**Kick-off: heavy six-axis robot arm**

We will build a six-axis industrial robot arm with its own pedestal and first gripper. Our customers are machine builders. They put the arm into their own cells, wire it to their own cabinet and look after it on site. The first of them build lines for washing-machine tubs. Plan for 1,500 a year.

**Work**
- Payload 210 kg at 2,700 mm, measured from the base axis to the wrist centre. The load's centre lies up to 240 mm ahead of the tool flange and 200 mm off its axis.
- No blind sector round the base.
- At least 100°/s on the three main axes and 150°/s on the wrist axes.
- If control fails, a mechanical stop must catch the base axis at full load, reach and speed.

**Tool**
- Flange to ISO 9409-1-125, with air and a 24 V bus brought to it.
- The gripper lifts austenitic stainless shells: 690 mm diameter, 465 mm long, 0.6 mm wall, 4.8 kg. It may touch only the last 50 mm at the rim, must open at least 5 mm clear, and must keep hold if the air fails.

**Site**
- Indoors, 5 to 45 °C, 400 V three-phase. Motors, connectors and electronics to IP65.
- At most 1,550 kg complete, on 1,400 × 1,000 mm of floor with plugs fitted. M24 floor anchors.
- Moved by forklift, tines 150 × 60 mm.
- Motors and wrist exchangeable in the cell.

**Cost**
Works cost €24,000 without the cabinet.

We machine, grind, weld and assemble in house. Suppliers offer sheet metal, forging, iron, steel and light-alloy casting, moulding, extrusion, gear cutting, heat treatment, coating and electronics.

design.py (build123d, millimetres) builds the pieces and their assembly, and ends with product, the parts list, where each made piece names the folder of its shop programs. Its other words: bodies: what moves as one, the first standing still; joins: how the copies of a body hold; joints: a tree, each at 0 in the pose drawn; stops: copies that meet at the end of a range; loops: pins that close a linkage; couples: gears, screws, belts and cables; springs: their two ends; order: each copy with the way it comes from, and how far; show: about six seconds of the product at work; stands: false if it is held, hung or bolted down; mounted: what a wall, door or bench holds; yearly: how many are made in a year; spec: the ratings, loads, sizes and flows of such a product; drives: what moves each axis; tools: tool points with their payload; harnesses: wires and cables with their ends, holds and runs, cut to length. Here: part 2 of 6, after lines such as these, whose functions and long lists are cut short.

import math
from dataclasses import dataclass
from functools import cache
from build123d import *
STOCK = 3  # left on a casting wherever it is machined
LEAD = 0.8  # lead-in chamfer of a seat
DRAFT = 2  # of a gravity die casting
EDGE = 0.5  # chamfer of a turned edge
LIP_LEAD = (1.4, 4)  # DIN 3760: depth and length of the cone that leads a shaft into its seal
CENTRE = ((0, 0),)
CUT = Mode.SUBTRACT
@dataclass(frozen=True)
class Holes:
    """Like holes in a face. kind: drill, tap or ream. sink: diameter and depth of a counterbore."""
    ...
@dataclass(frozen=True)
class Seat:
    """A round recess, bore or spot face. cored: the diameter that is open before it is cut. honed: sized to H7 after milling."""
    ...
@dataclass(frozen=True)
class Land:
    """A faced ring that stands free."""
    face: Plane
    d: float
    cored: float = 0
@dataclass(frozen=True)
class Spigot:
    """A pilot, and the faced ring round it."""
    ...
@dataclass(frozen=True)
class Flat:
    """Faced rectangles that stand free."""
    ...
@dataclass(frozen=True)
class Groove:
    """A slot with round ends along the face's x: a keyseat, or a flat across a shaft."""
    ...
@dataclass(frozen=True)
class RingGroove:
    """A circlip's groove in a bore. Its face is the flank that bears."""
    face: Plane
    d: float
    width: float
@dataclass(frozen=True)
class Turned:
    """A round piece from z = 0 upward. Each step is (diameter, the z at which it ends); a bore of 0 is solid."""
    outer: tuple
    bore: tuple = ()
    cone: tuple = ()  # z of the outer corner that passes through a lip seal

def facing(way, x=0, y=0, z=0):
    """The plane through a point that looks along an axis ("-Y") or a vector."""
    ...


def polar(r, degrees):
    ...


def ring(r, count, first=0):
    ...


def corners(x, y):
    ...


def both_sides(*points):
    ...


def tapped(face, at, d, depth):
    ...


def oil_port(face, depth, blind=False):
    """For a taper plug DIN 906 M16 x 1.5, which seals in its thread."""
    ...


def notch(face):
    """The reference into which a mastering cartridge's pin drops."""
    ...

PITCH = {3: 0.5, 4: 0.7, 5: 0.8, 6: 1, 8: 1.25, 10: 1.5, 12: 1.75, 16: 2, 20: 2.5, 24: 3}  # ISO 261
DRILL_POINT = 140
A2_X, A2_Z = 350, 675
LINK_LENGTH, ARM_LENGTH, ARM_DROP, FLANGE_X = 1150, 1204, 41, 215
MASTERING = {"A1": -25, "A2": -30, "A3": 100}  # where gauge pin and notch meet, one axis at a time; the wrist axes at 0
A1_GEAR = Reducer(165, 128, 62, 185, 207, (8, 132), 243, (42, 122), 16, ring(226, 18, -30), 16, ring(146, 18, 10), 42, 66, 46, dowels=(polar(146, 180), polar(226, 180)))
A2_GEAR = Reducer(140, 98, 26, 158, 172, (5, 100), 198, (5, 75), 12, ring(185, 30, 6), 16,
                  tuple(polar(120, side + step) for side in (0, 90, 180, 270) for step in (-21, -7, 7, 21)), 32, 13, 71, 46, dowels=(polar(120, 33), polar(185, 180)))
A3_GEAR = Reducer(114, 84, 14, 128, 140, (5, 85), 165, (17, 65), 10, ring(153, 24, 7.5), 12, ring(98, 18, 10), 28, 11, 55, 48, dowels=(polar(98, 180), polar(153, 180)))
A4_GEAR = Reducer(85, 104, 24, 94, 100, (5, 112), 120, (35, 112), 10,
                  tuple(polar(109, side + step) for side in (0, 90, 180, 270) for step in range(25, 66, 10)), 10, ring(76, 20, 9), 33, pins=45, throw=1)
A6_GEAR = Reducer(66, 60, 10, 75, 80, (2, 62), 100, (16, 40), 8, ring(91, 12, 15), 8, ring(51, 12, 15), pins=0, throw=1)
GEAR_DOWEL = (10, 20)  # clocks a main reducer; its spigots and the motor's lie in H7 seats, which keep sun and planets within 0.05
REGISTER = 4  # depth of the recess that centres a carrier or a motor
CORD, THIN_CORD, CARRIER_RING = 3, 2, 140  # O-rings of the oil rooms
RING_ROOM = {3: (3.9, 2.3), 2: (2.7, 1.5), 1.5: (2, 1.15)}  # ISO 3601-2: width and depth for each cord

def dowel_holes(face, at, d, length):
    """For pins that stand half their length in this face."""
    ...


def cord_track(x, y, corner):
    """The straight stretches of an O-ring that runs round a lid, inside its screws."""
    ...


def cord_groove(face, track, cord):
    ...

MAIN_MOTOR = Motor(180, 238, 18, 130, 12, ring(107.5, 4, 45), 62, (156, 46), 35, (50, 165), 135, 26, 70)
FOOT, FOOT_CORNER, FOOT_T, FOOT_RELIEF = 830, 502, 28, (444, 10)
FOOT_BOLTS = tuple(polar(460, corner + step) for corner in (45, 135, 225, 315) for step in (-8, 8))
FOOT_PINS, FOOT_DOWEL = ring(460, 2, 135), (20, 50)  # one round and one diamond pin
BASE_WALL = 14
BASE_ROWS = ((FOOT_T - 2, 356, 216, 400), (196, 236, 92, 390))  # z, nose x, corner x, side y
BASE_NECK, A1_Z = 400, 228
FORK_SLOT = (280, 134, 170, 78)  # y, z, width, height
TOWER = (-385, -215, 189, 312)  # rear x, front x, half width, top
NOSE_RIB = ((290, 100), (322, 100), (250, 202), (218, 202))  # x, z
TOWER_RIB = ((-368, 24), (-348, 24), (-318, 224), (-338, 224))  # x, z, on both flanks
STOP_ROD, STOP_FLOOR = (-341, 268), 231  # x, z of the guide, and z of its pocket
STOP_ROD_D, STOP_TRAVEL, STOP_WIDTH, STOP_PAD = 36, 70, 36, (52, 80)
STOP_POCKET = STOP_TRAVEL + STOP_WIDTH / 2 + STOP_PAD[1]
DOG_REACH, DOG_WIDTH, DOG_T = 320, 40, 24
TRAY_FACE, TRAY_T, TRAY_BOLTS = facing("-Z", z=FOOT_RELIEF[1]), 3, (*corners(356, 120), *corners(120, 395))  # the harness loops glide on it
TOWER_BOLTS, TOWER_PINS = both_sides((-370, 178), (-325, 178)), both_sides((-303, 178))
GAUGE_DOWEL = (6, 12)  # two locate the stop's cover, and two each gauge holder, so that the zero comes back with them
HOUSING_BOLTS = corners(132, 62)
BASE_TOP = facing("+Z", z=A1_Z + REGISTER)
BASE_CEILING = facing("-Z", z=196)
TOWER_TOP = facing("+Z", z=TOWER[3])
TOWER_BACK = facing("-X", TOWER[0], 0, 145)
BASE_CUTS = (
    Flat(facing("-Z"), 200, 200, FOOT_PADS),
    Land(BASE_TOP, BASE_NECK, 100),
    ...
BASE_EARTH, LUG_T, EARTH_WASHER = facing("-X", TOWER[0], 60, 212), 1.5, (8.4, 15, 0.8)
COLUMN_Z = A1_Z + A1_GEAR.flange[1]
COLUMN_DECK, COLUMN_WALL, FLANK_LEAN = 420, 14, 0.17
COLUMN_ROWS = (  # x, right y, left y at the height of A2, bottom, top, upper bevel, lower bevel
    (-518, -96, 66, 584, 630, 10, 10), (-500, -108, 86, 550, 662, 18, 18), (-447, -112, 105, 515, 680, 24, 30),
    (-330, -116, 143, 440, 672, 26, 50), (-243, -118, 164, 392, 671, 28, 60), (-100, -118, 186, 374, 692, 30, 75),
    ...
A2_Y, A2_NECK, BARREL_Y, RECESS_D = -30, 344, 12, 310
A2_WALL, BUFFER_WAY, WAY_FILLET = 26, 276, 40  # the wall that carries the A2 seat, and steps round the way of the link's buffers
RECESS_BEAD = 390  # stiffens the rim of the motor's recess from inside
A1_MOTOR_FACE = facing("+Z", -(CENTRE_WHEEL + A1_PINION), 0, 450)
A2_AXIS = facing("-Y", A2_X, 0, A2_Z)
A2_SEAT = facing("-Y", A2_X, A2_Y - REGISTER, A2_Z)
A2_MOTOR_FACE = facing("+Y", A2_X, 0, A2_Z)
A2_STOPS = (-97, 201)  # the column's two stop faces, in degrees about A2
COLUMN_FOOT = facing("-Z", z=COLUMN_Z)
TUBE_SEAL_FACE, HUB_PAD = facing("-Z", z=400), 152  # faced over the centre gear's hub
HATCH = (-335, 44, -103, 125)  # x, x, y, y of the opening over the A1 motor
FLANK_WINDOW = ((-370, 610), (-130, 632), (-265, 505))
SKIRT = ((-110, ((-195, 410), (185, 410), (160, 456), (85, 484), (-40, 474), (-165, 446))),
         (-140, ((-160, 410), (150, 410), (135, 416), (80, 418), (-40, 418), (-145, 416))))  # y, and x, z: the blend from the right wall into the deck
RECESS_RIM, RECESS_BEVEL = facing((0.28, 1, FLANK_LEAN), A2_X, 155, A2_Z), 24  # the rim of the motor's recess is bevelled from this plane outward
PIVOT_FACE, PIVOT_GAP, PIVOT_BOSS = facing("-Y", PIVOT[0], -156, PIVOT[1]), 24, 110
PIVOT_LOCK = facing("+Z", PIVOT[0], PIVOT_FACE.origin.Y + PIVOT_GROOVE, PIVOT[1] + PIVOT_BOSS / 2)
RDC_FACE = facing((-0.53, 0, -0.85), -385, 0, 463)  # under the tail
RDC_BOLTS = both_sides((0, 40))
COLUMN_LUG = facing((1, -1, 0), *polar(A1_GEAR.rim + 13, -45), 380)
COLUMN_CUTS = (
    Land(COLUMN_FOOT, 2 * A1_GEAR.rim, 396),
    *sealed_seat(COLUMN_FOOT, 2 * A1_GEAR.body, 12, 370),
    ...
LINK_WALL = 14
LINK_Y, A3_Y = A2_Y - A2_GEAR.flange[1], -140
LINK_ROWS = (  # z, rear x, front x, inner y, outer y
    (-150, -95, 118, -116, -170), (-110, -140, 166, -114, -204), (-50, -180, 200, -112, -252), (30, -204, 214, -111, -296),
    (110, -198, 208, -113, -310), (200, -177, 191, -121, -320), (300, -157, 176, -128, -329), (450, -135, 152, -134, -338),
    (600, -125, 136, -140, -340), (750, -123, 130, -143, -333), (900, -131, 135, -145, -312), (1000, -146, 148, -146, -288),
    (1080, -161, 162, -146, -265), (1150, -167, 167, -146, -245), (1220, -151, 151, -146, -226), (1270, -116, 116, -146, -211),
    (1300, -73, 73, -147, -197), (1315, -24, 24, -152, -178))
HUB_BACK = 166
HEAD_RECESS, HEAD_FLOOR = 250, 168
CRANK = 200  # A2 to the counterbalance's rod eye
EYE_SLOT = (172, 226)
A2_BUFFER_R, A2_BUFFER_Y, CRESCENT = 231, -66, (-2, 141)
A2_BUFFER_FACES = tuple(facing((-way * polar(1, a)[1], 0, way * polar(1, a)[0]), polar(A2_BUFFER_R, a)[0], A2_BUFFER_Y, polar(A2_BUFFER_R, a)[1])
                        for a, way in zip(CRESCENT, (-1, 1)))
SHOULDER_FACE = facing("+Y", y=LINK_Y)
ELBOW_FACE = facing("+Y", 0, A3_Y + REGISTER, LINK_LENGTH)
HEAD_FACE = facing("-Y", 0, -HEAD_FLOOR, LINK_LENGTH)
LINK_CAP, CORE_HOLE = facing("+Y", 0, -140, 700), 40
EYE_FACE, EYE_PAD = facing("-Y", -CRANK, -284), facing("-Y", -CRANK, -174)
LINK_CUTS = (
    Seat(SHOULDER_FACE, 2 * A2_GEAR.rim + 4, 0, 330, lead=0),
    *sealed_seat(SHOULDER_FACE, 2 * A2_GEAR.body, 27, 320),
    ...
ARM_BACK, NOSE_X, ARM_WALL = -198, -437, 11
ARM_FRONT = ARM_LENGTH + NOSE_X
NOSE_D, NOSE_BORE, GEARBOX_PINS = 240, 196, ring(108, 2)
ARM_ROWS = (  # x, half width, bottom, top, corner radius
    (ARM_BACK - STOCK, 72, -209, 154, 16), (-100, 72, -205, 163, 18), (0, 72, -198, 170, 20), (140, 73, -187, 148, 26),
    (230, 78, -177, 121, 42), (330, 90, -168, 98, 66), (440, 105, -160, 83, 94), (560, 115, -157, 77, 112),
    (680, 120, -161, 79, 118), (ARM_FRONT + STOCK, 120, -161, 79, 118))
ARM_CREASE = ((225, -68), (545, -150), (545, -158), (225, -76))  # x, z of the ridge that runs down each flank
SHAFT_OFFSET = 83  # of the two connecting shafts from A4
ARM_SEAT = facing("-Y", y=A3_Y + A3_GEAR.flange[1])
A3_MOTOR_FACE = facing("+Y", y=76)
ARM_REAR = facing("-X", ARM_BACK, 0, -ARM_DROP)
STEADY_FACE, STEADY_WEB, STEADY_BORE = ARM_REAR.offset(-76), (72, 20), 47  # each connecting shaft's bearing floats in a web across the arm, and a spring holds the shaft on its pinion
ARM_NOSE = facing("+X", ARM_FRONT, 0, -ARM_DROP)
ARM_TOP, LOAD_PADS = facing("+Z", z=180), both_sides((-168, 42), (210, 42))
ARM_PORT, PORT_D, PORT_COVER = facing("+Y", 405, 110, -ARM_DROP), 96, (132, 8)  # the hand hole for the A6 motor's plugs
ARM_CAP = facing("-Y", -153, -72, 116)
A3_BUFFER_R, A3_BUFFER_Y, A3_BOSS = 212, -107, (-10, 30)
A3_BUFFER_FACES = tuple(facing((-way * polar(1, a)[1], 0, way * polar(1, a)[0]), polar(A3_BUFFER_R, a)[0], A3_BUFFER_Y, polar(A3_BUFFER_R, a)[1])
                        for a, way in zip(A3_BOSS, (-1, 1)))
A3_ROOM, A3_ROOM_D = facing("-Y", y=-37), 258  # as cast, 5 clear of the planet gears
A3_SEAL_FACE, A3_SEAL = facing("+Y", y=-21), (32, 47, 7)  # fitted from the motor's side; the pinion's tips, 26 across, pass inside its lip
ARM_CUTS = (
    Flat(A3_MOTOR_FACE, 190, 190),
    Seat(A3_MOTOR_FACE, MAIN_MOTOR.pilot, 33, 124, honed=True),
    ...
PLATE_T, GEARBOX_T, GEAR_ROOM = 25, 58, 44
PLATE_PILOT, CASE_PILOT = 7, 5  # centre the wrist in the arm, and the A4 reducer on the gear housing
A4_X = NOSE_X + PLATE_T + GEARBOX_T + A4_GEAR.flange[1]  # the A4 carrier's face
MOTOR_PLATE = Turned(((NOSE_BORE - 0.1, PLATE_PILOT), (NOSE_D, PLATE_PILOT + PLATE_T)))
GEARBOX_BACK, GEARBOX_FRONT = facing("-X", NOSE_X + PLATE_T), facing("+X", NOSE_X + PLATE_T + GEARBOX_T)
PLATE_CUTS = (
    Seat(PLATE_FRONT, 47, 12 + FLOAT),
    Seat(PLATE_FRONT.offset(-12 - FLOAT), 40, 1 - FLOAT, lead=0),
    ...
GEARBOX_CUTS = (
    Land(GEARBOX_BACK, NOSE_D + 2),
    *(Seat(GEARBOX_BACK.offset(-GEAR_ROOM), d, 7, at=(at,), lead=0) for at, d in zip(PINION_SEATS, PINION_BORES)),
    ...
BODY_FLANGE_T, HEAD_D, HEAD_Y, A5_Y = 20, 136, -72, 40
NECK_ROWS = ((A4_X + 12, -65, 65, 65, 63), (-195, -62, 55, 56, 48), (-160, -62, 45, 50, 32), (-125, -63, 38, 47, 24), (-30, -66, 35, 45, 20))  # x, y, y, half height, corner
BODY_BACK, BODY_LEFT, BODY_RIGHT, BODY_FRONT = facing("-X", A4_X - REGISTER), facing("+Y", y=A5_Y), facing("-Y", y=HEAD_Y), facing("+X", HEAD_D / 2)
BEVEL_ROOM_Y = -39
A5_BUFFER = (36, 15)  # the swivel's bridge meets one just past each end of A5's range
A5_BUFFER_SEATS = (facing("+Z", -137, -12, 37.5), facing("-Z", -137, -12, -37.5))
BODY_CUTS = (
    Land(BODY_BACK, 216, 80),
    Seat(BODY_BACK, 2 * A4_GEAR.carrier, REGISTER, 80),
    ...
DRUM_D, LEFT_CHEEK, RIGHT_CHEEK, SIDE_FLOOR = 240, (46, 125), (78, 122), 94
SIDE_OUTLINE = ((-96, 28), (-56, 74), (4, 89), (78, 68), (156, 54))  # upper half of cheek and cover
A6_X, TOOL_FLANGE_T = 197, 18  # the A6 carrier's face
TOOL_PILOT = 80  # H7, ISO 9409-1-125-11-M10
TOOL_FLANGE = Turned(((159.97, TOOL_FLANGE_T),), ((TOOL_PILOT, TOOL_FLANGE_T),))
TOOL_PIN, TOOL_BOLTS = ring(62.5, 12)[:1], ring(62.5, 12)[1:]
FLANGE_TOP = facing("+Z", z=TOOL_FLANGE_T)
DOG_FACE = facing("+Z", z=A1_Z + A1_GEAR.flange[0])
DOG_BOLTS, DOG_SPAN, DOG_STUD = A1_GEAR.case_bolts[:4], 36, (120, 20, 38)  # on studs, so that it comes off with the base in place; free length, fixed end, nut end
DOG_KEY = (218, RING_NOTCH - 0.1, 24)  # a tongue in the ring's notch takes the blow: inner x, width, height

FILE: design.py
DOG_KEY_TOP = facing("+Z", (DOG_KEY[0] + A1_GEAR.rim) / 2, 0, DOG_FACE.origin.Z + DOG_KEY[2])
DOG_NUT_FACE = facing("-Z", z=DOG_FACE.origin.Z - DOG_T + 2)
DOG_CUTS = (
    Seat(DOG_KEY_TOP, 52, 0, lead=0),
    *(Groove(DOG_KEY_TOP.shift_origin(DOG_KEY_TOP.origin + Vector(0, side * (DOG_KEY[1] + 12) / 2)), 40, 12, DOG_KEY[2]) for side in (1, -1)),
    Seat(DOG_FACE, 36, 0, at=DOG_BOLTS, lead=0),
    Holes(DOG_FACE, DOG_BOLTS, 17.5, DOG_T),
    Seat(DOG_NUT_FACE, 30, 0, 17.5, DOG_BOLTS, lead=0),
)
CRUSH_WALL = 4.75
CRUSH_SLEEVE = Turned((STOP_PAD,), ((STOP_ROD_D + 0.1, 3), (STOP_PAD[0] - 2 * CRUSH_WALL, STOP_PAD[1])))  # its lip is bonded to the guide, against the wall
STOP_BLOCK, STOP_EYE = (86, 70), -12  # length and height, and x of its bore
STOP_BLOCK_CUTS = (Seat(facing("+Z", STOP_EYE, 0, STOP_WIDTH), STOP_ROD_D, STOP_WIDTH + 1),)
STOP_GUIDE = Turned(((STOP_ROD_D + 0.05, 20), (STOP_ROD_D - 0.08, 2 * TOWER[2])))  # pressed in at its last end
STOP_COVER_T = 6

# ---------------------------------------------------------------- resolver converter
RDC_BOX, RDC_WALL, RDC_LID_T = (196, 130, 36), 5, 3
RDC_RIM = 12  # the side walls carry the O-ring, and the lid's blind screws outside it
RDC_LID_BOLTS = (*corners(92, 59), *corners(36, 60), (93, 0), (-93, 0))
BOARD, BOARD_T, BOARD_AT, BOARD_BOLTS = (166, 70), 1.6, (0, 14, 16), corners(77, 30)[:2] + ((-77, -3), (77, -3))
GLAND_PITCH = 24  # room for a 15 mm spanner
RDC_PORTS = tuple((GLAND_PITCH * (k - 3), 0) for k in range(7))  # six resolvers and the data line
BOARD_PEGS = (*((x + side * 2.35, -30.4) for x, _ in RDC_PORTS[:6] for side in (1, -1)), (RDC_PORTS[6][0], -30.4))  # of the Micro-Fit sockets
RDC_ENTRY = facing("-Y", 0, -RDC_BOX[1] / 2, 22)
BOARD_POSTS = tuple((x + BOARD_AT[0], y + BOARD_AT[1]) for x, y in BOARD_BOLTS)
RDC_TOP = facing("+Z", z=RDC_BOX[2])
LID_CORD, LID_TRACK = 1.5, cord_track(88.6, 55.6, 3)
RDC_CUTS = (
    Flat(RDC_TOP, *RDC_BOX[:2]),
    Seat(facing("+Z", z=BOARD_AT[2]), 12, 0, at=BOARD_POSTS, lead=0),
    *cord_groove(RDC_TOP, LID_TRACK, LID_CORD),
    tapped(RDC_TOP, RDC_LID_BOLTS, 4, 12),
    tapped(facing("+Z", z=BOARD_AT[2]), BOARD_POSTS, 3, 9),
    Holes(facing("+Z", z=RDC_WALL), RDC_BOLTS, 6.6, RDC_WALL),
    Flat(RDC_ENTRY, RDC_BOX[0], RDC_BOX[2] + 8),
    Holes(RDC_ENTRY, RDC_PORTS, 12, RDC_RIM + 1, "tap", pitch=1.5),
)
DATA_NETS = ("+24V", "TX+", "RX+", "GND", "TX-", "RX-")


def resolver_nets(axis):
    """Two resolvers share an amplifier; each winding has a twisted pair of its own."""
    pair = (axis + 1) // 2
    return f"EXC{pair}+", f"SIN{axis}+", f"COS{axis}+", f"TEMP{axis}", f"EXC{pair}-", f"SIN{axis}-", f"COS{axis}-", "GND"


# ---------------------------------------------------------------- conduit clamps, plugs and gauges on the castings
POST_PAD, POST_DEPTH, POST_STUD = 44, 34, (10, 12)
CLAMP_BORE, CLAMP_HEIGHT, CLAMP_PITCH, CLAMP_WIDTH = 50, 46, 60, 30
BASE_BORES, CLIP_BORE, HOSE_BORE, GUIDE_BORE = (37, 19), 26, 23, 36
COLUMN_POSTS = (facing("+Y", 0, -75, 585), facing("+Y", -410, 134, 622), facing((-1, 0, -1), -503, -20, 545), facing((-1, -2, 0), -113, -226, 382))
COLUMN_POST_WAYS = ((0, 0, 1), (-3, 0, -2), (0, -1, 0), (2, -1, 0))
INNER_POST, INNER_POST_T = facing("-Y", -55, -156, 285), 32  # in the link's hollow, tapped through from outside
LINK_POSTS = (INNER_POST, facing("-Y", 0, -HEAD_FLOOR, 1100), facing("-Y", 100, -318, 130), facing("-Y", 55, -328, 840))
SWIVEL_POST = facing("+Z", 0, 100, DRUM_D / 2 + 8)  # its clip leads the conduit past the wrist's neck as A5 turns
ARM_POSTS = (facing((0, -3, 4), 320, -72, 92), facing((0, -3, 4), 440, -72, 80))
BASE_POST, SIDE_POSTS = facing("-Z", -240, 0, 166), (facing("+Y", 146, 80, 112), facing("+Y", -135, 80, 118))
NOSE_POST, NOSE_GUIDE_H = facing("+Z", 540, 0, 92), 100
# Filler and drain of each gear. A2's filler is its level hole with the link upright
OIL_PORTS = {"A1": (facing("+Z", 60, -150, COLUMN_DECK), facing("+X", BASE_NECK / 2, 0, 217)),
             "A2": (facing("-Y", 0, -HUB_BACK - 5, 45), facing("-Y", 0, -HUB_BACK - 5, -148)),
             "A3": (facing("+Z", 0, -53, 193), facing("-Z", 108, -52, -198)),
             "A4": (facing("+Z", -378, 0, NOSE_D / 2), facing("-Z", -378, 0, -NOSE_D / 2)),
             "A5": (facing("+Z", -180, -5, 57), facing("-Z", -180, -5, -57)),
             "A6": (facing((2, 0, 7), 37, -108, 79.5), facing((2, 0, -7), 37, -108, -79.5))}
# Each cartridge's pin runs through its own link and feels the notch in the other; those of A1 and A6 sit in holders
GAUGE_REACH, LONG_GAUGE_REACH = 20, 54
A2_GAUGE, A3_GAUGE_R, A4_GAUGE_R, A5_GAUGE_R = (212, -45), 192, 97, 131
GAUGE_HOLDER, HOLDER_GAUGE_Z, A1_HOLDER_R, A6_HOLDER_R = (66, GAUGE_REACH, 25), 19, 255, 91
HOLDER_BOLTS = tuple((across, out - A6_HOLDER_R) for out, across in A6_GEAR.case_bolts[::11])
HOLDER_PINS = ring(12, 2)


def on_side(r, degrees, y, x=0, z=0):
    """A place that looks to the robot's right, at a radius and an angle from a joint."""
    return facing("-Y", x + polar(r, degrees)[0], y, z + polar(r, degrees)[1])


A1_NOTCH_ANGLE = 180 - MASTERING["A1"]
GAUGES = {"A1": facing("-Y", 0, -GAUGE_REACH / 2, HOLDER_GAUGE_Z), "A2": on_side(*A2_GAUGE, -156), "A3": on_side(A3_GAUGE_R, 0, -158, z=LINK_LENGTH),
          "A4": facing("+X", A4_X - REGISTER + GAUGE_REACH, A4_GAUGE_R), "A5": facing("+Y", -A5_GAUGE_R, LEFT_CHEEK[0] + GAUGE_REACH),
          "A6": facing("+Y", 0, GAUGE_REACH / 2, HOLDER_GAUGE_Z)}
NOTCHES = {"A1": notch(facing((*polar(1, A1_NOTCH_ANGLE), 0), *polar(A1_GEAR.rim, A1_NOTCH_ANGLE), TOWER[3] + STOP_COVER_T + HOLDER_GAUGE_Z - A1_Z)),  # in the A1 case
           "A2": notch(on_side(A2_GAUGE[0], A2_GAUGE[1] - MASTERING["A2"] - 90, -100, A2_X, A2_Z)),  # column
           "A3": notch(on_side(A3_GAUGE_R, MASTERING["A3"] - 90, -135)),  # arm
           "A4": notch(facing("-Z", 0, A4_GAUGE_R, A4_GEAR.case[0])),  # A4 case
           "A5": notch(facing("+Y", -A5_GAUGE_R, LEFT_CHEEK[0] - 3)),  # wrist body
           "A6": notch(facing("+X", TOOL_FLANGE.outer[0][0] / 2, 0, HOLDER_GAUGE_Z - A6_GEAR.flange[0]))}  # tool flange
GAUGE_HOLES = {axis: Holes(face, CENTRE, 8, GAUGE_REACH, "tap") for axis, face in GAUGES.items()}
HOLDER_CUTS = (Holes(facing("+Z", z=GAUGE_HOLDER[2]), HOLDER_BOLTS, 8.4, GAUGE_HOLDER[2]),
               Holes(facing("+Z", z=GAUGE_HOLDER[2]), HOLDER_PINS, GAUGE_DOWEL[0], GAUGE_HOLDER[2], "ream"), GAUGE_HOLES["A6"])
STOP_COVER_JIG = (Holes(facing("+Z", z=STOP_COVER_T), tuple((out - A1_HOLDER_R, across) for across, out in HOLDER_BOLTS), 8, STOP_COVER_T, "tap"),
                  Holes(facing("+Z", z=STOP_COVER_T), (*TOWER_PINS, *((out - A1_HOLDER_R, across) for across, out in HOLDER_PINS)), GAUGE_DOWEL[0], STOP_COVER_T, "ream"))


def studs(faces, d, depth):
    return tuple(tapped(face, CENTRE, d, depth) for face in faces)


CARRIER_SEATS = ((A1_GEAR, BASE_TOP), (A2_GEAR, A2_SEAT), (A3_GEAR, ELBOW_FACE))
CASE_SEATS = ((A1_GEAR, COLUMN_FOOT), (A2_GEAR, SHOULDER_FACE), (A3_GEAR, ARM_SEAT))
CARRIER_DOWELS = [dowel_holes(face.offset(-REGISTER), gear.dowels[:1], *GEAR_DOWEL) for gear, face in CARRIER_SEATS]
CASE_DOWELS = [dowel_holes(face, gear.dowels[1:], *GEAR_DOWEL) for gear, face in CASE_SEATS]
BASE_JIG = (CARRIER_DOWELS[0], dowel_holes(TOWER_TOP, TOWER_PINS, *GAUGE_DOWEL), tapped(TRAY_FACE, TRAY_BOLTS, 5, 9),
            Holes(facing("+Z", z=FOOT_T), FOOT_BOLTS, 25, FOOT_T), Holes(facing("+Z", z=FOOT_T), FOOT_PINS, FOOT_DOWEL[0], FOOT_T, "ream"),
            Holes(facing("+Y", STOP_ROD[0], TOWER[2], STOP_ROD[1]), CENTRE, STOP_ROD_D, 30, "ream"),
            Holes(facing("-Y", STOP_ROD[0], -TOWER[2], STOP_ROD[1]), CENTRE, STOP_ROD_D, 30, "ream"),
            Holes(OIL_PORTS["A1"][1], CENTRE, 12, 139, blind=True), oil_port(OIL_PORTS["A1"][1], 12, True),
            Holes(BASE_TOP.offset(-REGISTER - RING_ROOM[CORD][1]), ((66, 0),), 8, 8, blind=True),  # from the oil room's floor to the drain
            *studs([BASE_POST], 10, 15), *studs([BASE_EARTH], 8, 16), tapped(TOWER_BACK, HOUSING_BOLTS, 8, 17), Holes(BASE_TOP.offset(-REGISTER), A1_GEAR.carrier_bolts, 17.5, 32))
COLUMN_JIG = (CASE_DOWELS[0], CARRIER_DOWELS[1], tapped(COLUMN_FOOT, A1_GEAR.case_bolts, 16, 32), tapped(A1_MOTOR_FACE, MAIN_MOTOR.bolts, 12, 20),
              Holes(A2_SEAT.offset(-REGISTER), A2_GEAR.carrier_bolts, 17.5, -A2_Y), *studs(COLUMN_POSTS, 10, 15), tapped(RDC_FACE, RDC_BOLTS, 6, 13),
              oil_port(OIL_PORTS["A1"][0], 20), NOTCHES["A2"], Holes(PIVOT_LOCK, CENTRE, 12, 34, "tap"))
LINK_JIG = (CASE_DOWELS[1], CARRIER_DOWELS[2],
            Holes(-INNER_POST.offset(-INNER_POST_T), CENTRE, 10, INNER_POST_T, "tap"), *studs((*LINK_POSTS[1:], *A2_BUFFER_FACES), 10, 15),
            Holes(GAUGES["A2"], CENTRE, 5, 44), *studs([GAUGES["A2"]], 8, 10), GAUGE_HOLES["A3"], *(oil_port(face, 22) for face in OIL_PORTS["A2"]),
            Holes(ELBOW_FACE.offset(-REGISTER), A3_GEAR.carrier_bolts, 13.5, HEAD_FLOOR + A3_Y))
ARM_JIG = (CASE_DOWELS[2], *studs((*ARM_POSTS, *SIDE_POSTS, NOSE_POST, *A3_BUFFER_FACES), 10, 15), NOTCHES["A3"],
           *(cut for face, depth in zip(OIL_PORTS["A3"], (80, 136)) for cut in (Holes(face, CENTRE, 10, depth, blind=True), oil_port(face, 12, True))))
GEARBOX_JIG = tuple(oil_port(face, 16) for face in OIL_PORTS["A4"])
BODY_JIG = (*(oil_port(face, 27) for face in OIL_PORTS["A5"]), GAUGE_HOLES["A4"], NOTCHES["A5"])
SWIVEL_JIG = (*(oil_port(face, 30) for face in OIL_PORTS["A6"]), GAUGE_HOLES["A5"], *studs([SWIVEL_POST], 10, 15))
TOOL_FLANGE_JIG = (Holes(FLANGE_TOP, TOOL_BOLTS, 10, TOOL_FLANGE_T, "tap"), Holes(FLANGE_TOP, TOOL_PIN, 10, TOOL_FLANGE_T, "ream"), NOTCHES["A6"])

# ---------------------------------------------------------------- hose box on the arm
BOX_PLAN = ((400, 90), (400, 395), (-190, 395), (-365, 230), (-365, 60), (-250, -75), (230, -75))  # its last side is open
BOX_FLOOR_T, BOX_HEIGHT, HOOD_T, BEND_R = 8, 120, 1.5, 2
BOX_POSTS = ((375, 370), (-180, 370), (-240, -50), (380, 120))
BOX_POST = Turned(((20, BOX_HEIGHT),))
BOX_POST_CUTS = (tapped(facing("+Z", z=BOX_HEIGHT), CENTRE, 8, 18), tapped(facing("-Z"), CENTRE, 8, 18))
BOX_CLAMP = (120, 228)
# A slider on a rod grips the tool's conduit, and a spring draws it back with 22 to 69 N
RETURN_X, RETURN_STROKE, RETURN_ROD_D, ROD_SOCKET = (-200, 245), 280, 20, 18  # between the two rod blocks
ROD_BLOCK, SLIDER, SLIDER_LIFT = (30, 60, 32), (60, 60, 30), 1
ROD_Y, ROD_Z, HOSE_Y = 13, 16, 17  # rod and conduit lie on either side of the middle
RETURN_SPRING = (2, 30, 45, 520, RETURN_X[1] - RETURN_X[0] - SLIDER[0])  # wire, outside, coils, free length, fitted length
ROD_BLOCK_X, ROD_BLOCK_BOLTS = (RETURN_X[0] - ROD_BLOCK[0] / 2, RETURN_X[1] + ROD_BLOCK[0] / 2), ((-8, 5), (8, 5))
ROD_BLOCK_CUTS = (Holes(facing("+X", ROD_BLOCK[0] / 2, -ROD_Y, ROD_Z), CENTRE, RETURN_ROD_D - 4, ROD_BLOCK[0], "ream"), tapped(facing("-Z"), tuple((x, -y) for x, y in ROD_BLOCK_BOLTS), 8, 16),
                  tapped(facing("+Z", 0, HOSE_Y, ROD_BLOCK[2]), CENTRE, 10, 15))
SLIDER_CUTS = (Holes(facing("+X", SLIDER[0] / 2, -ROD_Y, ROD_Z - SLIDER_LIFT), CENTRE, RETURN_ROD_D + 0.5, SLIDER[0]), tapped(facing("+Z", 0, HOSE_Y, SLIDER[2]), CENTRE, 10, 15))
RETURN_SPAN = RETURN_X[1] - RETURN_X[0]
RETURN_ROD = Turned(((RETURN_ROD_D - 4.1, ROD_SOCKET), (RETURN_ROD_D, ROD_SOCKET + RETURN_SPAN), (RETURN_ROD_D - 4.1, RETURN_SPAN + 2 * ROD_SOCKET)))
RETURN_BUFFER, RETURN_BUFFER_STUD = (25, 20), (8, 8)
RETURN_STOP = (RETURN_X[0] + SLIDER[0] + RETURN_STROKE + RETURN_BUFFER[0] / 2, HOSE_Y)
BOX_TOP = facing("+Z", z=BOX_FLOOR_T)
BOX_FLOOR_JIG = (Holes(BOX_TOP, (BOX_CLAMP,), 10, BOX_FLOOR_T, "tap"), Holes(BOX_TOP, (RETURN_STOP,), 8, BOX_FLOOR_T, "tap"))
FLOOR_BOLTS = (*BOX_POSTS, *((x + a, b) for x in ROD_BLOCK_X for a, b in ROD_BLOCK_BOLTS))
HOOD_GAP, HOOD_DROP = 1, BOX_HEIGHT - 0.5
TERMINAL, TERMINAL_AT, TERMINAL_BOLTS = (260, 120, 76), (260, 215), corners(110, 45)
TERMINAL_OUTLETS = ((40, 30), (40, -5))  # air and bus, up into the box

# ---------------------------------------------------------------- gripper; z from the tool flange
SHELL_D, SHELL_T, SHELL_LENGTH, SHELL_Z = 690, 0.6, 465, 130
CLAMP_ANGLES = (-40, 30, 90, 150, 220)
ADAPTER_H, ADAPTER_SPIGOT = 54, 6
ADAPTER = Turned(((TOOL_PILOT - 0.03, ADAPTER_SPIGOT), (150, ADAPTER_SPIGOT + ADAPTER_H)), ((45, ADAPTER_SPIGOT + ADAPTER_H),))  # ISO 9409-1-125-11-M10
ADAPTER_CUTS = (Holes(facing("-Z", z=ADAPTER_SPIGOT), TOOL_BOLTS, 11, ADAPTER_H), Holes(facing("-Z", z=ADAPTER_SPIGOT), TOOL_PIN, 10, 14, "ream", blind=True))
STAR_T, STAR_HUB, STAR_ARM = 12, 270, (395, 76)
STAR_TOP = ADAPTER_H + STAR_T
# Five parallel grippers pinch the rim. Both fingers open, 8 clear of the shell, and a spring inside keeps them shut without air
CLAMP, CLAMP_X, CLAMP_BOLTS = (100, 56, 44), (SHELL_D - SHELL_T) / 2, ((-36, 18), (36, -18))
SLIDE, SLIDE_STROKE, SLIDE_TOP = (30, 40), 10, 46
SLIDE_SPARE = 2  # of the stroke is left when the pad meets the shell
JAW = (25, 40, 56)  # radial, across, high
PAD, PAD_STUD, PAD_FACE = (25, 5), (6, 8), facing("-X", -JAW[0] / 2, 0, 38)
JAW_X = SHELL_T / 2 + PAD[1] + JAW[0] / 2  # from the gripper's middle
JAW_BOLTS, JAW_SEAT = both_sides((0, 11)), 40
JAW_CUTS = (Holes(facing("+Z", z=JAW[2]), JAW_BOLTS, 6.6, JAW[2], sink=(11, JAW[2] - JAW_SEAT)), tapped(PAD_FACE, CENTRE, PAD_STUD[0], 12))
HOSE_LUG, HOSE_ENTRY = (310, 119), (145, 37)  # radius and angle of the hose clips
STAR_JIG = (Holes(facing("+Z", z=STAR_T), (polar(*HOSE_LUG), polar(*HOSE_ENTRY)), 10, STAR_T, "tap"),)
ISLAND, ISLAND_AT, ISLAND_BOLTS = (190, 80, 60), (40, -135), ((-80, 0), (80, 0))
ISLAND_PORTS = tuple((72 - 36 * k, y) for k in range(5) for y in (18, -8))


# ================================================================ modelling features
def drum(face, d, z0, z1, mode=Mode.ADD, at=CENTRE):
    """Extrudes circles along a face's normal."""
    with BuildSketch(face.offset(z0)) as circles:
        with Locations(*at):
            Circle(d / 2)
    extrude(circles.sketch, z1 - z0, dir=face.z_dir, mode=mode)


def outline(points, r=0):
    """A polygon with rounded corners."""
    with BuildSketch() as shape:
        Polygon(*points, align=None)
        if r:
            fillet(shape.vertices(), r)
    return shape.sketch


def rectangle(x0, x1, y0, y1, r=0):
    return outline(((x0, y0), (x1, y0), (x1, y1), (x0, y1)), r)


def centred(length, width, r=0):
    return rectangle(-length / 2, length / 2, -width / 2, width / 2, r)


def sector(r0, r1, a0, a1):
    """Part of a ring, anticlockwise from a0 to a1."""
    with BuildSketch() as shape:
        with BuildLine():
            inner, outer = CenterArc((0, 0), r0, a0, a1 - a0), CenterArc((0, 0), r1, a0, a1 - a0)
            Line(inner @ 0, outer @ 0)
            Line(inner @ 1, outer @ 1)
        make_face()
    return shape.sketch


def pear(r0, r1, apart):
    """Two circles on the x axis and the tangents between them."""
    a = math.degrees(math.acos((r0 - r1) / apart))
    with BuildSketch() as shape:
        with BuildLine():
            large, small = CenterArc((0, 0), r0, a, 360 - 2 * a), CenterArc((apart, 0), r1, -a, 2 * a)
            Line(large @ 1, small @ 0)
            Line(small @ 1, large @ 0)
        make_face()
    return shape.sketch


def prism(face, sketch, z0, z1, mode=Mode.ADD, soft=0, draft=0):
    """Extrudes a sketch along a face's normal; soft rounds the edges of its far end, and draft narrows it that way."""
    with BuildPart() as block:
        extrude(face.offset(z0) * sketch, z1 - z0, dir=face.z_dir, taper=draft)
        if soft:
            fillet(block.faces().sort_by(Axis(face.origin, face.z_dir))[-1].edges(), soft)
    add(block.part, mode=mode)


def boss(face, d, z0, z1, soft, at=CENTRE):
    """Round bosses with a soft outer edge."""
    with BuildSketch() as circles:
        with Locations(*at):
            Circle(d / 2)
    for circle in circles.faces():
        prism(face, circle, z0, z1, soft=soft)


def spun(points, face=Plane.XY):
    """The solid that (r, z) points sweep about a face's normal."""
    with BuildPart() as solid:
        with BuildSketch(Plane.XZ):
            Polygon(*points, align=None)
        revolve(axis=Axis.Z)
    return face.location * solid.part


def contour(steps, side, cone=()):
    """The (r, z) line of turned steps, with a chamfer on each corner that leads into a fit. side: 1 outside, -1 in a bore."""
    points, start = [], 0
    for k, (d, end) in enumerate(steps):
        r = d / 2
        first, last = (d > 0 and all(side * (d - other) > 2 * EDGE for other, _ in beyond) for beyond in (steps[:k], steps[k + 1:]))
        (deep, long), (deep_end, long_end) = (LIP_LEAD if z in cone else (EDGE, EDGE) for z in (start, end))
        points += [(r - side * deep, start), (r, start + long)] if first else [(r, start)]
        points += [(r, end - long_end), (r - side * deep_end, end)] if last else [(r, end)]
        start = end
    return points


def turn(piece):
    """Revolves a turned piece."""
    add(spun(contour(piece.outer, 1, piece.cone) + contour(piece.bore or ((0, piece.outer[-1][1]),), -1)[::-1]))


def pilot(holes):
    """Diameter, full depth and point length of the drill that opens these holes."""
    pitch = holes.pitch or PITCH.get(holes.d, 0)
    d = {"drill": holes.d, "tap": holes.d - pitch, "ream": round(holes.d - 0.3, 1)}[holes.kind]
    deeper = {"drill": 0, "tap": 3 * pitch, "ream": 0 if holes.to_cone else 2}[holes.kind] * holes.blind
    return d, holes.depth + deeper, d / 2 / math.tan(math.radians(DRILL_POINT / 2)) * (d <= 25)


def cutter(cut):
    """The room that one machined feature takes, about its own centre."""
    over = STOCK + 1
    with BuildPart() as room:
        if isinstance(cut, Flat):
            prism(Plane.XY, centred(cut.length + 4, cut.width + 4), 0, over)
        elif isinstance(cut, Land):
            drum(Plane.XY, cut.d + 4, 0, over)
        elif isinstance(cut, Spigot):
            r, rim = cut.pilot / 2, cut.d / 2 + 2
            add(spun([(r, 0), (rim, 0), (rim, cut.height + 1), (r - LEAD - 1, cut.height + 1), (r, cut.height - LEAD)]))
        elif isinstance(cut, Groove):
            with BuildSketch(Plane.XY.offset(-cut.depth)):
                SlotOverall(cut.length, cut.width)
            extrude(amount=cut.depth + over)
        elif isinstance(cut, RingGroove):
            drum(Plane.XY, cut.d, -cut.width, 0)
        elif isinstance(cut, Seat):
            r = cut.d / 2
            mouth = [(r, -cut.lead), (r + cut.lead, 0)] if cut.lead else []
            add(spun([(0, -cut.depth), (r, -cut.depth), *mouth, (r + cut.lead, over), (0, over)]))
        else:
            d, depth, point = pilot(cut)
            if cut.blind:
                add(spun([(0, -depth - point), (d / 2, -depth), (d / 2, 0), (0, 0)]))
            drum(Plane.XY, cut.d, -cut.depth - (not cut.blind), 1)
            if cut.sink:
                drum(Plane.XY, cut.sink[0], -cut.sink[1], 1)
            if cut.cone:
                add(spun([(0, -cut.cone / 2), (cut.cone / 2 + 1, 1), (0, 1)]))
    return room.part


def spots(face, at=CENTRE, height=0):
    """Places on a face, each with z along its normal."""
    return [face.location * Pos(x, y, height) for x, y in at]


def machine(cuts):
    """Takes machined features off the part that is being built."""
    if cuts:
        add([place * room for cut, room in zip(cuts, map(cutter, cuts)) for place in spots(cut.face, getattr(cut, "at", CENTRE))], mode=CUT)


def machined(blank, cuts):
    with BuildPart() as piece:
        add(blank)
        machine(cuts)
    return piece.part


def turned(sizes, cuts=()):
    with BuildPart() as piece:
        turn(sizes)
        machine(cuts)
    return piece.part


def even(rows, count):
    """Rows at even steps, on curves that pass through the given ones and never overshoot them."""
    steps = [math.hypot(b[0] - a[0], max(abs(v - u) for u, v in zip(a[1:5], b[1:5]))) for a, b in zip(rows, rows[1:])]
    rates = [[(v - u) / h for u, v in zip(a, b)] for a, b, h in zip(rows, rows[1:], steps)]
    slopes = [rates[0], *([2 * p * q / (p + q) if p * q > 0 else 0 for p, q in zip(a, b)] for a, b in zip(rates, rates[1:])), rates[-1]]
    for i in range(count):
        s, k = i * sum(steps) / (count - 1), 0
        while k < len(steps) - 1 and s > steps[k]:
            s, k = s - steps[k], k + 1
        t, h = s / steps[k], steps[k]
        yield [(1 + 2 * t) * (1 - t) ** 2 * a + t * (1 - t) ** 2 * h * p + t * t * (3 - 2 * t) * b + t * t * (t - 1) * h * q
               for a, b, p, q in zip(rows[k], rows[k + 1], slopes[k], slopes[k + 1])]


def blended(points, reach):
    """A closed section round these corners; reach: the share of the sides before and after it that each corner's blend takes."""
    points = [Vector(p) for p in points]
    ends = [(p + (points[k - 1] - p) * before, p, p + (points[(k + 1) % len(points)] - p) * after) for k, (p, (before, after)) in enumerate(zip(points, reach))]
    edges = []
    for k, blend in enumerate(ends):
        edges += [Edge.make_line(ends[k - 1][2], blend[0]), Edge.make_bezier(*blend, weights=[1, math.sqrt(0.5), 1])]
    return Wire(edges)


def sculpt(section, rows, count=24, **sizes):
    """A smooth body lofted through the sections that the rows give."""
    return Solid.make_loft([section(*row, **sizes) for row in even(rows, count)])


def box_section(x, y0, y1, z0, z1, r):
    wide, high = r / (y1 - y0), r / (z1 - z0)
    return blended([(x, y0, z0), (x, y1, z0), (x, y1, z1), (x, y0, z1)], [(high, wide), (wide, high)] * 2)


def arm_section(x, half, z0, z1, r, wall=0):
    return box_section(x, wall - half, half - wall, z0 + wall, z1 - wall, r - wall)


def wrist_section(x, y0, y1, half, r):
    return box_section(x, y0, y1, -half, half, r)


def column_section(x, right, left, z0, z1, upper, lower, wall=0):
    """Upright on the right; on the left a leaning flank between two bevels."""
    def flank(z, back=0):
        return x, left - wall - back - FLANK_LEAN * (z - A2_Z), z
    points = [(x, right + wall, z0 + wall), flank(z0 + wall, 25 + 0.6 * lower), flank(z0 + lower + wall / 2),
              flank(z1 - upper - wall / 2), flank(z1 - wall, 38), (x, right + wall, z1 - wall)]
    return blended(points, [(0.08, 0.1), (0.12, 0.4), (0.25, 0.03), (0.02, 0.25), (0.35, 0.08), (0.1, 0.08)])


def link_section(z, x0, x1, inner, outer, wall=0):
    """Six-sided: a ridge runs up the front and the rear, and the outer face is the narrower one."""
    x0, x1, inner, outer = x0 + wall, x1 - wall, inner - wall, outer + wall
    ridge, near, far = inner + 0.52 * (outer - inner), 0.035 * (x1 - x0), 0.09 * (x1 - x0)
    points = [(x0 + near, inner, z), (x0, ridge, z), (x0 + far, outer, z), (x1 - far, outer, z), (x1, ridge, z), (x1 - near, inner, z)]
    return blended(points, [(0.08, 0.22), (0.12, 0.12), (0.25, 0.09), (0.09, 0.25), (0.12, 0.12), (0.22, 0.08)])


# ================================================================ the large castings
def base_body(wall=0):
    """The cone: lens-shaped in plan, and cut off at both sides."""
    with BuildPart() as cone:
        for z, nose, corner, side in BASE_ROWS:
            nose, corner, side = nose - 1.25 * wall, corner - 0.7 * wall, side - wall
            with BuildSketch(Plane.XY.offset(z)) as lens:
                with BuildLine():
                    ThreePointArc((corner, -side), (nose, 0), (corner, side))
                    Line((corner, side), (-corner, side))
                    ThreePointArc((-corner, side), (-nose, 0), (-corner, -side))
                    Line((-corner, -side), (corner, -side))
                make_face()
                fillet(lens.vertices(), 24)
        loft(ruled=True)
        if wall:
            extrude(cone.faces().sort_by(Axis.Z)[0], FOOT_T + STOCK)
            split(bisect_by=Plane.XY.offset(BASE_ROWS[1][0] - wall), keep=Keep.BOTTOM)
        else:
            fillet(cone.faces().sort_by(Axis.Z)[-1].edges(), 16)
    return cone.part


def fork_slots(grow=0):
    y, z, width, height = FORK_SLOT
    with BuildSketch() as slots:
        with Locations((y, z), (-y, z)):
            RectangleRounded(width + 2 * grow, height + 2 * grow, 10 + grow)
    return slots.sketch

@cache
def base_casting():
    rear, front, half, top = TOWER
    with BuildPart() as room:
        add(base_body(BASE_WALL))
        prism(Plane.YZ, fork_slots(12), -FOOT / 2, FOOT / 2, CUT)
        drum(Plane.XY, BASE_NECK - 48, 150, 202)
        drum(BASE_CEILING, 326, -10, STOCK, CUT)
        prism(Plane.YZ, rectangle(-120, 120, 50, 180, 25), rear - 10, -150)  # cable way to the connector housing
        prism(Plane.XY, rectangle(rear + 26, -265, 15 - half, half - 15, 12), 44, 210)
    with BuildPart() as tower:
        prism(Plane.XY, rectangle(rear, front, -half, half, 12), FOOT_T - 2, top + STOCK)
        drum(Plane.XY, 2 * DOG_REACH + 12, 226, top + 10, CUT)
        drum(Plane.XY, 2 * A1_GEAR.rim + 12, 190, top + 10, CUT)
        prism(Plane.XY, rectangle(rear + 11, -280, -STOP_POCKET, STOP_POCKET, 3), STOP_FLOOR, top + 10, CUT)
    with BuildPart() as base:
        with BuildSketch(Plane.XY.offset(-STOCK)) as foot:
            Rectangle(FOOT, FOOT)
            Circle(FOOT_CORNER, mode=Mode.INTERSECT)
            fillet(foot.vertices(), 50)
        extrude(amount=FOOT_T + STOCK)
        fillet(base.faces().sort_by(Axis.Z)[-1].edges(), 5)
        for across in (Plane.YZ, Plane.XZ):  # only the four corners bear
            prism(across, centred(FOOT_RELIEF[0], 2 * FOOT_RELIEF[1], 5), -FOOT, FOOT, CUT)
        add(base_body())
        add(spun([(0, 190), (228, 190), (BASE_NECK / 2, 206), (BASE_NECK / 2, A1_Z + REGISTER + STOCK), (0, A1_Z + REGISTER + STOCK)]))
        add(tower.part)
        drum(Plane.XY, 46, FOOT_T - 2, FOOT_T + STOCK, at=FOOT_BOLTS)
        prism(Plane.XY, rectangle(-55, 55, 265, 325, 6), 190, 199)  # pad for the type plate
        prism(Plane.XZ, outline(NOSE_RIB, 8), -20, 20)
        for flank in (TOWER[2] - 1, -TOWER[2] - 5):
            prism(Plane.XZ, outline(TOWER_RIB, 3), flank, flank + 6)
        add(room.part, mode=CUT)
        prism(Plane.YZ, fork_slots(), -FOOT / 2, FOOT / 2, CUT)
        drum(Plane.XY, 102, 180, 250, CUT)
        boss(BASE_POST, POST_PAD, -20, 0, 4)
    return base.part


def make_base():
    return machined(base_casting(), BASE_CUTS + BASE_JIG)


def recess_bevel():
    """The flank leans, so it cuts the round recess in an ellipse."""
    out = RECESS_RIM.z_dir
    with BuildPart() as bevel:
        for rise in (-2, RECESS_BEVEL):
            with BuildSketch(Plane(RECESS_RIM.origin + Vector(0, rise), out.cross(Vector(0, 1)), out)):
                Ellipse(RECESS_D / 2 + rise, (RECESS_D / 2 + rise) / out.Y)
        loft(ruled=True)
    return bevel.part


@cache
def column_casting():
    with BuildPart() as room:
        add(sculpt(column_section, COLUMN_ROWS[1:-1], 28, wall=COLUMN_WALL))
        prism(Plane.XY, rectangle(-488, 532, -300, 300), COLUMN_DECK + 2, 1000, Mode.INTERSECT)
        prism(A2_AXIS, sector(100, BUFFER_WAY + A2_WALL, A2_STOPS[0] - 5, A2_STOPS[1] + 5), -BARREL_Y - A2_WALL, 200, CUT)
        drum(A2_AXIS, 2 * (A2_GEAR.rim + 5 + COLUMN_WALL), -BARREL_Y - A2_WALL, 200, CUT)
        drum(A2_AXIS, 532, 100 - COLUMN_WALL, 200, CUT)
        drum(RECESS_RIM, RECESS_BEAD, -COLUMN_WALL, 60, CUT)
        drum(PIVOT_FACE, 90, -84, 0, CUT)
        prism(A1_MOTOR_FACE, centred(184, 184, 12), -60, -2, CUT)
        drum(A1_MOTOR_FACE, 154, -3, STOCK, CUT)
        drum(A1_MOTOR_FACE, 26, -3, STOCK, CUT, MAIN_MOTOR.bolts)
    with BuildPart() as hull:
        add(sculpt(column_section, COLUMN_ROWS, 36))
        prism(A2_MOTOR_FACE, sector(100, BUFFER_WAY, -A2_STOPS[1], -A2_STOPS[0]), -200, BARREL_Y, CUT, soft=WAY_FILLET)  # the way of the link's buffers
        drum(A2_AXIS, 2 * A2_GEAR.rim + 10, -BARREL_Y, 200, CUT)
        drum(A2_AXIS, 504, 100, 200, CUT)
        prism(A2_MOTOR_FACE, sector(220, 340, -162.5, -135), -200, BARREL_Y, CUT, soft=WAY_FILLET)  # blunts the lip
    with BuildPart() as openings:
        drum(A2_MOTOR_FACE, 124, -50, 10)
        prism(Plane.XY, rectangle(*HATCH, 78), 610, 900)
        prism(Plane.XZ, outline(FLANK_WINDOW, 16), -300, -60)
        drum(COLUMN_FOOT, 2 * (A1_GEAR.body - 3 * STOCK), STOCK - 12, 10)
        drum(Plane.XY, 372, COLUMN_Z, 400)  # room for the first stage of A1
        drum(TUBE_SEAL_FACE, HUB_PAD, -5, STOCK)
        drum(Plane.XY, 114, COLUMN_Z, 440)
        drum(A1_MOTOR_FACE, 70, -78, 10)
        drum(PIVOT_FACE, 40, -90, 10)
    with BuildPart() as column:
        boss(Plane.XY, 2 * A1_GEAR.rim, COLUMN_Z - STOCK, COLUMN_DECK, 26)
        add(hull.part)
        loft([facing("-Y", y=y) * outline(points) for y, points in SKIRT], ruled=True)
        drum(A2_SEAT, A2_NECK, -52, STOCK)
        drum(PIVOT_FACE, PIVOT_BOSS, -70, STOCK)
        prism(RDC_FACE, centred(130, 116, 12), -18, 0)
        prism(Plane.XY, rectangle(-472, -420, -70, 40, 10), 668, 685, soft=3)
        prism(COLUMN_LUG, centred(30, 32, 5), -22, 0, soft=3)
        add(room.part, mode=CUT)
        for face in COLUMN_POSTS:
            boss(face, POST_PAD, -POST_DEPTH, 0, 4)
        drum(A2_MOTOR_FACE, RECESS_D, -2, 300, CUT)
        add(recess_bevel(), mode=CUT)
        drum(A2_MOTOR_FACE, 272, -6, STOCK)
        add(openings.part, mode=CUT)
    return column.part


def make_column():
    return machined(column_casting(), COLUMN_CUTS + COLUMN_JIG)


@cache
def link_casting():
    side, head = Plane.XZ, facing("-Y", z=LINK_LENGTH)
    eye = facing("-Y", -CRANK)
    with BuildPart() as room:
        add(sculpt(link_section, LINK_ROWS[2:12], 20, wall=LINK_WALL))
        drum(side, 2 * A2_GEAR.rim + 8, 0, HUB_BACK - 1, CUT)
        prism(head, Rot(0, 0, -90) * pear(HEAD_RECESS / 2 + 14, 68, 94), 0, 400, CUT)
        prism(eye, rectangle(-80, 74, -100, 150, 40), 0, 400, CUT)
    with BuildPart() as link:
        add(sculpt(link_section, LINK_ROWS, 44))
        boss(side, 2 * A2_GEAR.rim, -LINK_Y - STOCK, HUB_BACK, 12)
        boss(eye, 92, 109, 180, 4)
        prism(eye, Rot(0, 0, 55) * pear(61, 30, 125), 220, 280, soft=14)
        drum(EYE_FACE, 70, -10, STOCK)
        boss(side, 44, 112, 156, 8, (polar(205, -45),))  # for the A2 mastering cartridge
        prism(side, sector(185, 226, *CRESCENT), 107, 135)
        prism(facing("+Y"), sector(201, 260, -CRESCENT[1], -CRESCENT[0]), -109, -36, soft=4)
        drum(ELBOW_FACE, 276, -22, STOCK)
        prism(facing("+Y", z=LINK_LENGTH), sector(186, 242, 85.5, 110), -155, -84, soft=6)  # meets the A3 buffers
        boss(side, 26, 325, 352, 5, ((-45, 500), (-45, 590), (65, 500), (65, 590)))
        add(room.part, mode=CUT)
        for face in LINK_POSTS[2:]:
            boss(face, POST_PAD, -POST_DEPTH, 0, 4)
        with BuildSketch(side.offset(HUB_BACK + 1)):  # the mouth that takes the harness in
            with Locations((22, -85)):
                Ellipse(168, 155)
        extrude(amount=200, mode=CUT)
        boss(INNER_POST, POST_PAD, -INNER_POST_T, 0, 3)
        drum(LINK_CAP, CORE_HOLE + 16, -8, 0)
        drum(LINK_CAP, CORE_HOLE, -24, 1, CUT)
        for face in OIL_PORTS["A2"]:
            boss(face, 32, -16, 0, 3)
        prism(GAUGES["A3"], rectangle(-50, 12, -12, 12, 11), 2 - GAUGE_REACH, 0)
        drum(eye, 108, *EYE_SLOT, CUT)
        drum(EYE_FACE, 41, -62, 10, CUT)
        prism(eye, outline(((40, 30), (-40, 160), (-150, 0), (-60, -220), (95, -220))), *EYE_SLOT, CUT)  # the rod's swing
        drum(EYE_PAD, 43, -5, STOCK)
        drum(EYE_FACE, 31, -146, 0, CUT)
        prism(head, Rot(0, 0, -90) * pear(HEAD_RECESS / 2, 54, 94), HEAD_FLOOR - 2, 400, CUT)
        drum(HEAD_FACE, 222, -6, STOCK)
        prism(Plane.XY, rectangle(-48, 48, -262, -176, 22), 960, 1045, CUT)  # from the hollow into the head recess
        drum(SHOULDER_FACE, 2 * (A2_GEAR.body - STOCK), STOCK - 27, 10, CUT)
        drum(SHOULDER_FACE, 320, -44, 0, CUT)
    return link.part


def make_link_arm():
    return machined(link_casting(), LINK_CUTS + LINK_JIG)


@cache
def arm_casting():
    side = Plane.XZ
    with BuildPart() as room:
        add(sculpt(arm_section, ARM_ROWS, 20, wall=ARM_WALL))
        prism(Plane.YZ, centred(600, 600), ARM_BACK + 24, ARM_FRONT - 36, Mode.INTERSECT)
        drum(side, 2 * A3_GEAR.rim - 2, 42, 100, CUT)
        drum(A3_ROOM, A3_ROOM_D + 24, -12, 63, CUT)
        drum(A3_SEAL_FACE, 64, -10, STOCK, CUT)
        prism(A3_MOTOR_FACE, centred(186, 186, 20), -32, 0, CUT)
        for z in (-SHAFT_OFFSET, SHAFT_OFFSET):
            prism(STEADY_FACE, Pos(0, z) * centred(NOSE_D, STEADY_WEB[0]), -STEADY_WEB[1], 0, CUT)
        for face in ARM_POSTS:
            drum(face, POST_PAD / 2, -26, 0, CUT)
    with BuildPart() as ridge:
        add(sculpt(arm_section, ARM_ROWS, 20, wall=-2))
        prism(side, outline(ARM_CREASE), -NOSE_D, NOSE_D, Mode.INTERSECT)
    with BuildPart() as openings:
        drum(ARM_SEAT, 2 * (A3_GEAR.body - STOCK), STOCK - 22, 10)
        drum(A3_ROOM, A3_ROOM_D, 0, 30)
        drum(A3_SEAL_FACE, 32, -20, 10)
        drum(A3_MOTOR_FACE, 124, -40, 10)
        drum(ARM_REAR, 104, -30, 10, at=both_sides((0, SHAFT_OFFSET)))
        drum(STEADY_FACE, STEADY_BORE - 4, -STEADY_WEB[1] - 1, 1, at=both_sides((0, SHAFT_OFFSET)))
        drum(ARM_NOSE, NOSE_BORE - 4, -45, 10)
        drum(ARM_PORT, PORT_D, -60, 10)
        drum(ARM_CAP, CORE_HOLE, -20, 10)
    with BuildPart() as arm:
        add(sculpt(arm_section, ARM_ROWS, 20))
        add(ridge.part)
        drum(ARM_SEAT, 2 * A3_GEAR.rim, -34, STOCK)
        prism(A3_MOTOR_FACE, centred(190, 190, 14), -10, STOCK)
        prism(side, sector(182, 243, *A3_BOSS), 40, 135, soft=3)
        boss(side, 46, 40, 70, 5, ((0, 170),))  # for the A3 oil filler
        drum(ARM_TOP, 44, -85, STOCK, at=LOAD_PADS)
        for face in ARM_POSTS:
            boss(face, POST_PAD, -POST_DEPTH - 20, 0, 4)
        add(room.part, mode=CUT)
        for face in SIDE_POSTS:
            boss(face, POST_PAD - 8, -26, 0, 3)
        boss(OIL_PORTS["A3"][1], 32, -92, 0, 3)
        boss(NOSE_POST, POST_PAD - 14, -20, 0, 2)
        drum(ARM_PORT, PORT_COVER[0], -34, STOCK)
        add(openings.part, mode=CUT)
    return arm.part


def make_arm():
    return machined(arm_casting(), ARM_CUTS + ARM_JIG)


# ================================================================ wrist housings
def make_motor_plate():
    return turned(MOTOR_PLATE, PLATE_CUTS)


@cache
def gear_housing_casting():
    inward, lean, pilot = -GEARBOX_BACK, 1.1, A4_GEAR.race + STOCK
    shoulder, top = GEARBOX_T + STOCK, GEARBOX_T + CASE_PILOT + STOCK
    with BuildSketch() as room:
        Circle(95)
        SlotCenterToCenter(2 * SHAFT_OFFSET, 50, rotation=90)
    with BuildPart() as housing:
        add(spun([(48.5, -STOCK), (NOSE_D / 2 + lean, -STOCK), (NOSE_D / 2 - lean, shoulder), (pilot + 1, shoulder), (pilot, top), (46, top)], inward))
        prism(inward, room.sketch, -STOCK, GEAR_ROOM, CUT, draft=DRAFT)
    return housing.part


def make_gear_housing():
    return machined(gear_housing_casting(), GEARBOX_CUTS + GEARBOX_JIG)


@cache
def wrist_body_casting():
    with BuildPart() as body:
        add(spun([(0, -REGISTER - STOCK), (100, -REGISTER - STOCK), (100, 2), (92, BODY_FLANGE_T), (0, BODY_FLANGE_T)], facing("+X", A4_X)))
        add(sculpt(wrist_section, NECK_ROWS, 12))
        boss(Plane.XZ, HEAD_D, -A5_Y - STOCK, -HEAD_Y, 5)
        drum(BODY_RIGHT, 58, -5, STOCK)
        drum(GAUGES["A4"], 22, -GAUGE_REACH - STOCK, 0)
        drum(GAUGES["A4"], 20, 0, 10, CUT)
        for face in OIL_PORTS["A5"]:
            boss(face, 28, -8, 0, 1)
        boss(NOTCHES["A5"].face, 20, -10, 0, 1)
        for face in A5_BUFFER_SEATS:
            drum(face, A5_BUFFER[0] + 4, 0, 20, CUT)
        drum(BODY_LEFT, 96, BEVEL_ROOM_Y - A5_Y, 10, CUT)  # room for both bevel pairs
        add(spun([(0, -10), (44, -10), (42, 20), (27, 100), (24, 165), (0, 165)], facing("+X", A4_X)), mode=CUT)
    return body.part


def make_wrist_body():
    return machined(wrist_body_casting(), BODY_CUTS + BODY_JIG)


def side_outline():
    with BuildSketch() as shape:
        Polygon(*[(x, -z) for x, z in SIDE_OUTLINE], *SIDE_OUTLINE[::-1], align=None)
        points = shape.vertices().sort_by(Axis.X)
        fillet(points[:-2], 70)
        fillet(shape.vertices().sort_by(Axis.X)[-2:], 24)
    return shape.sketch
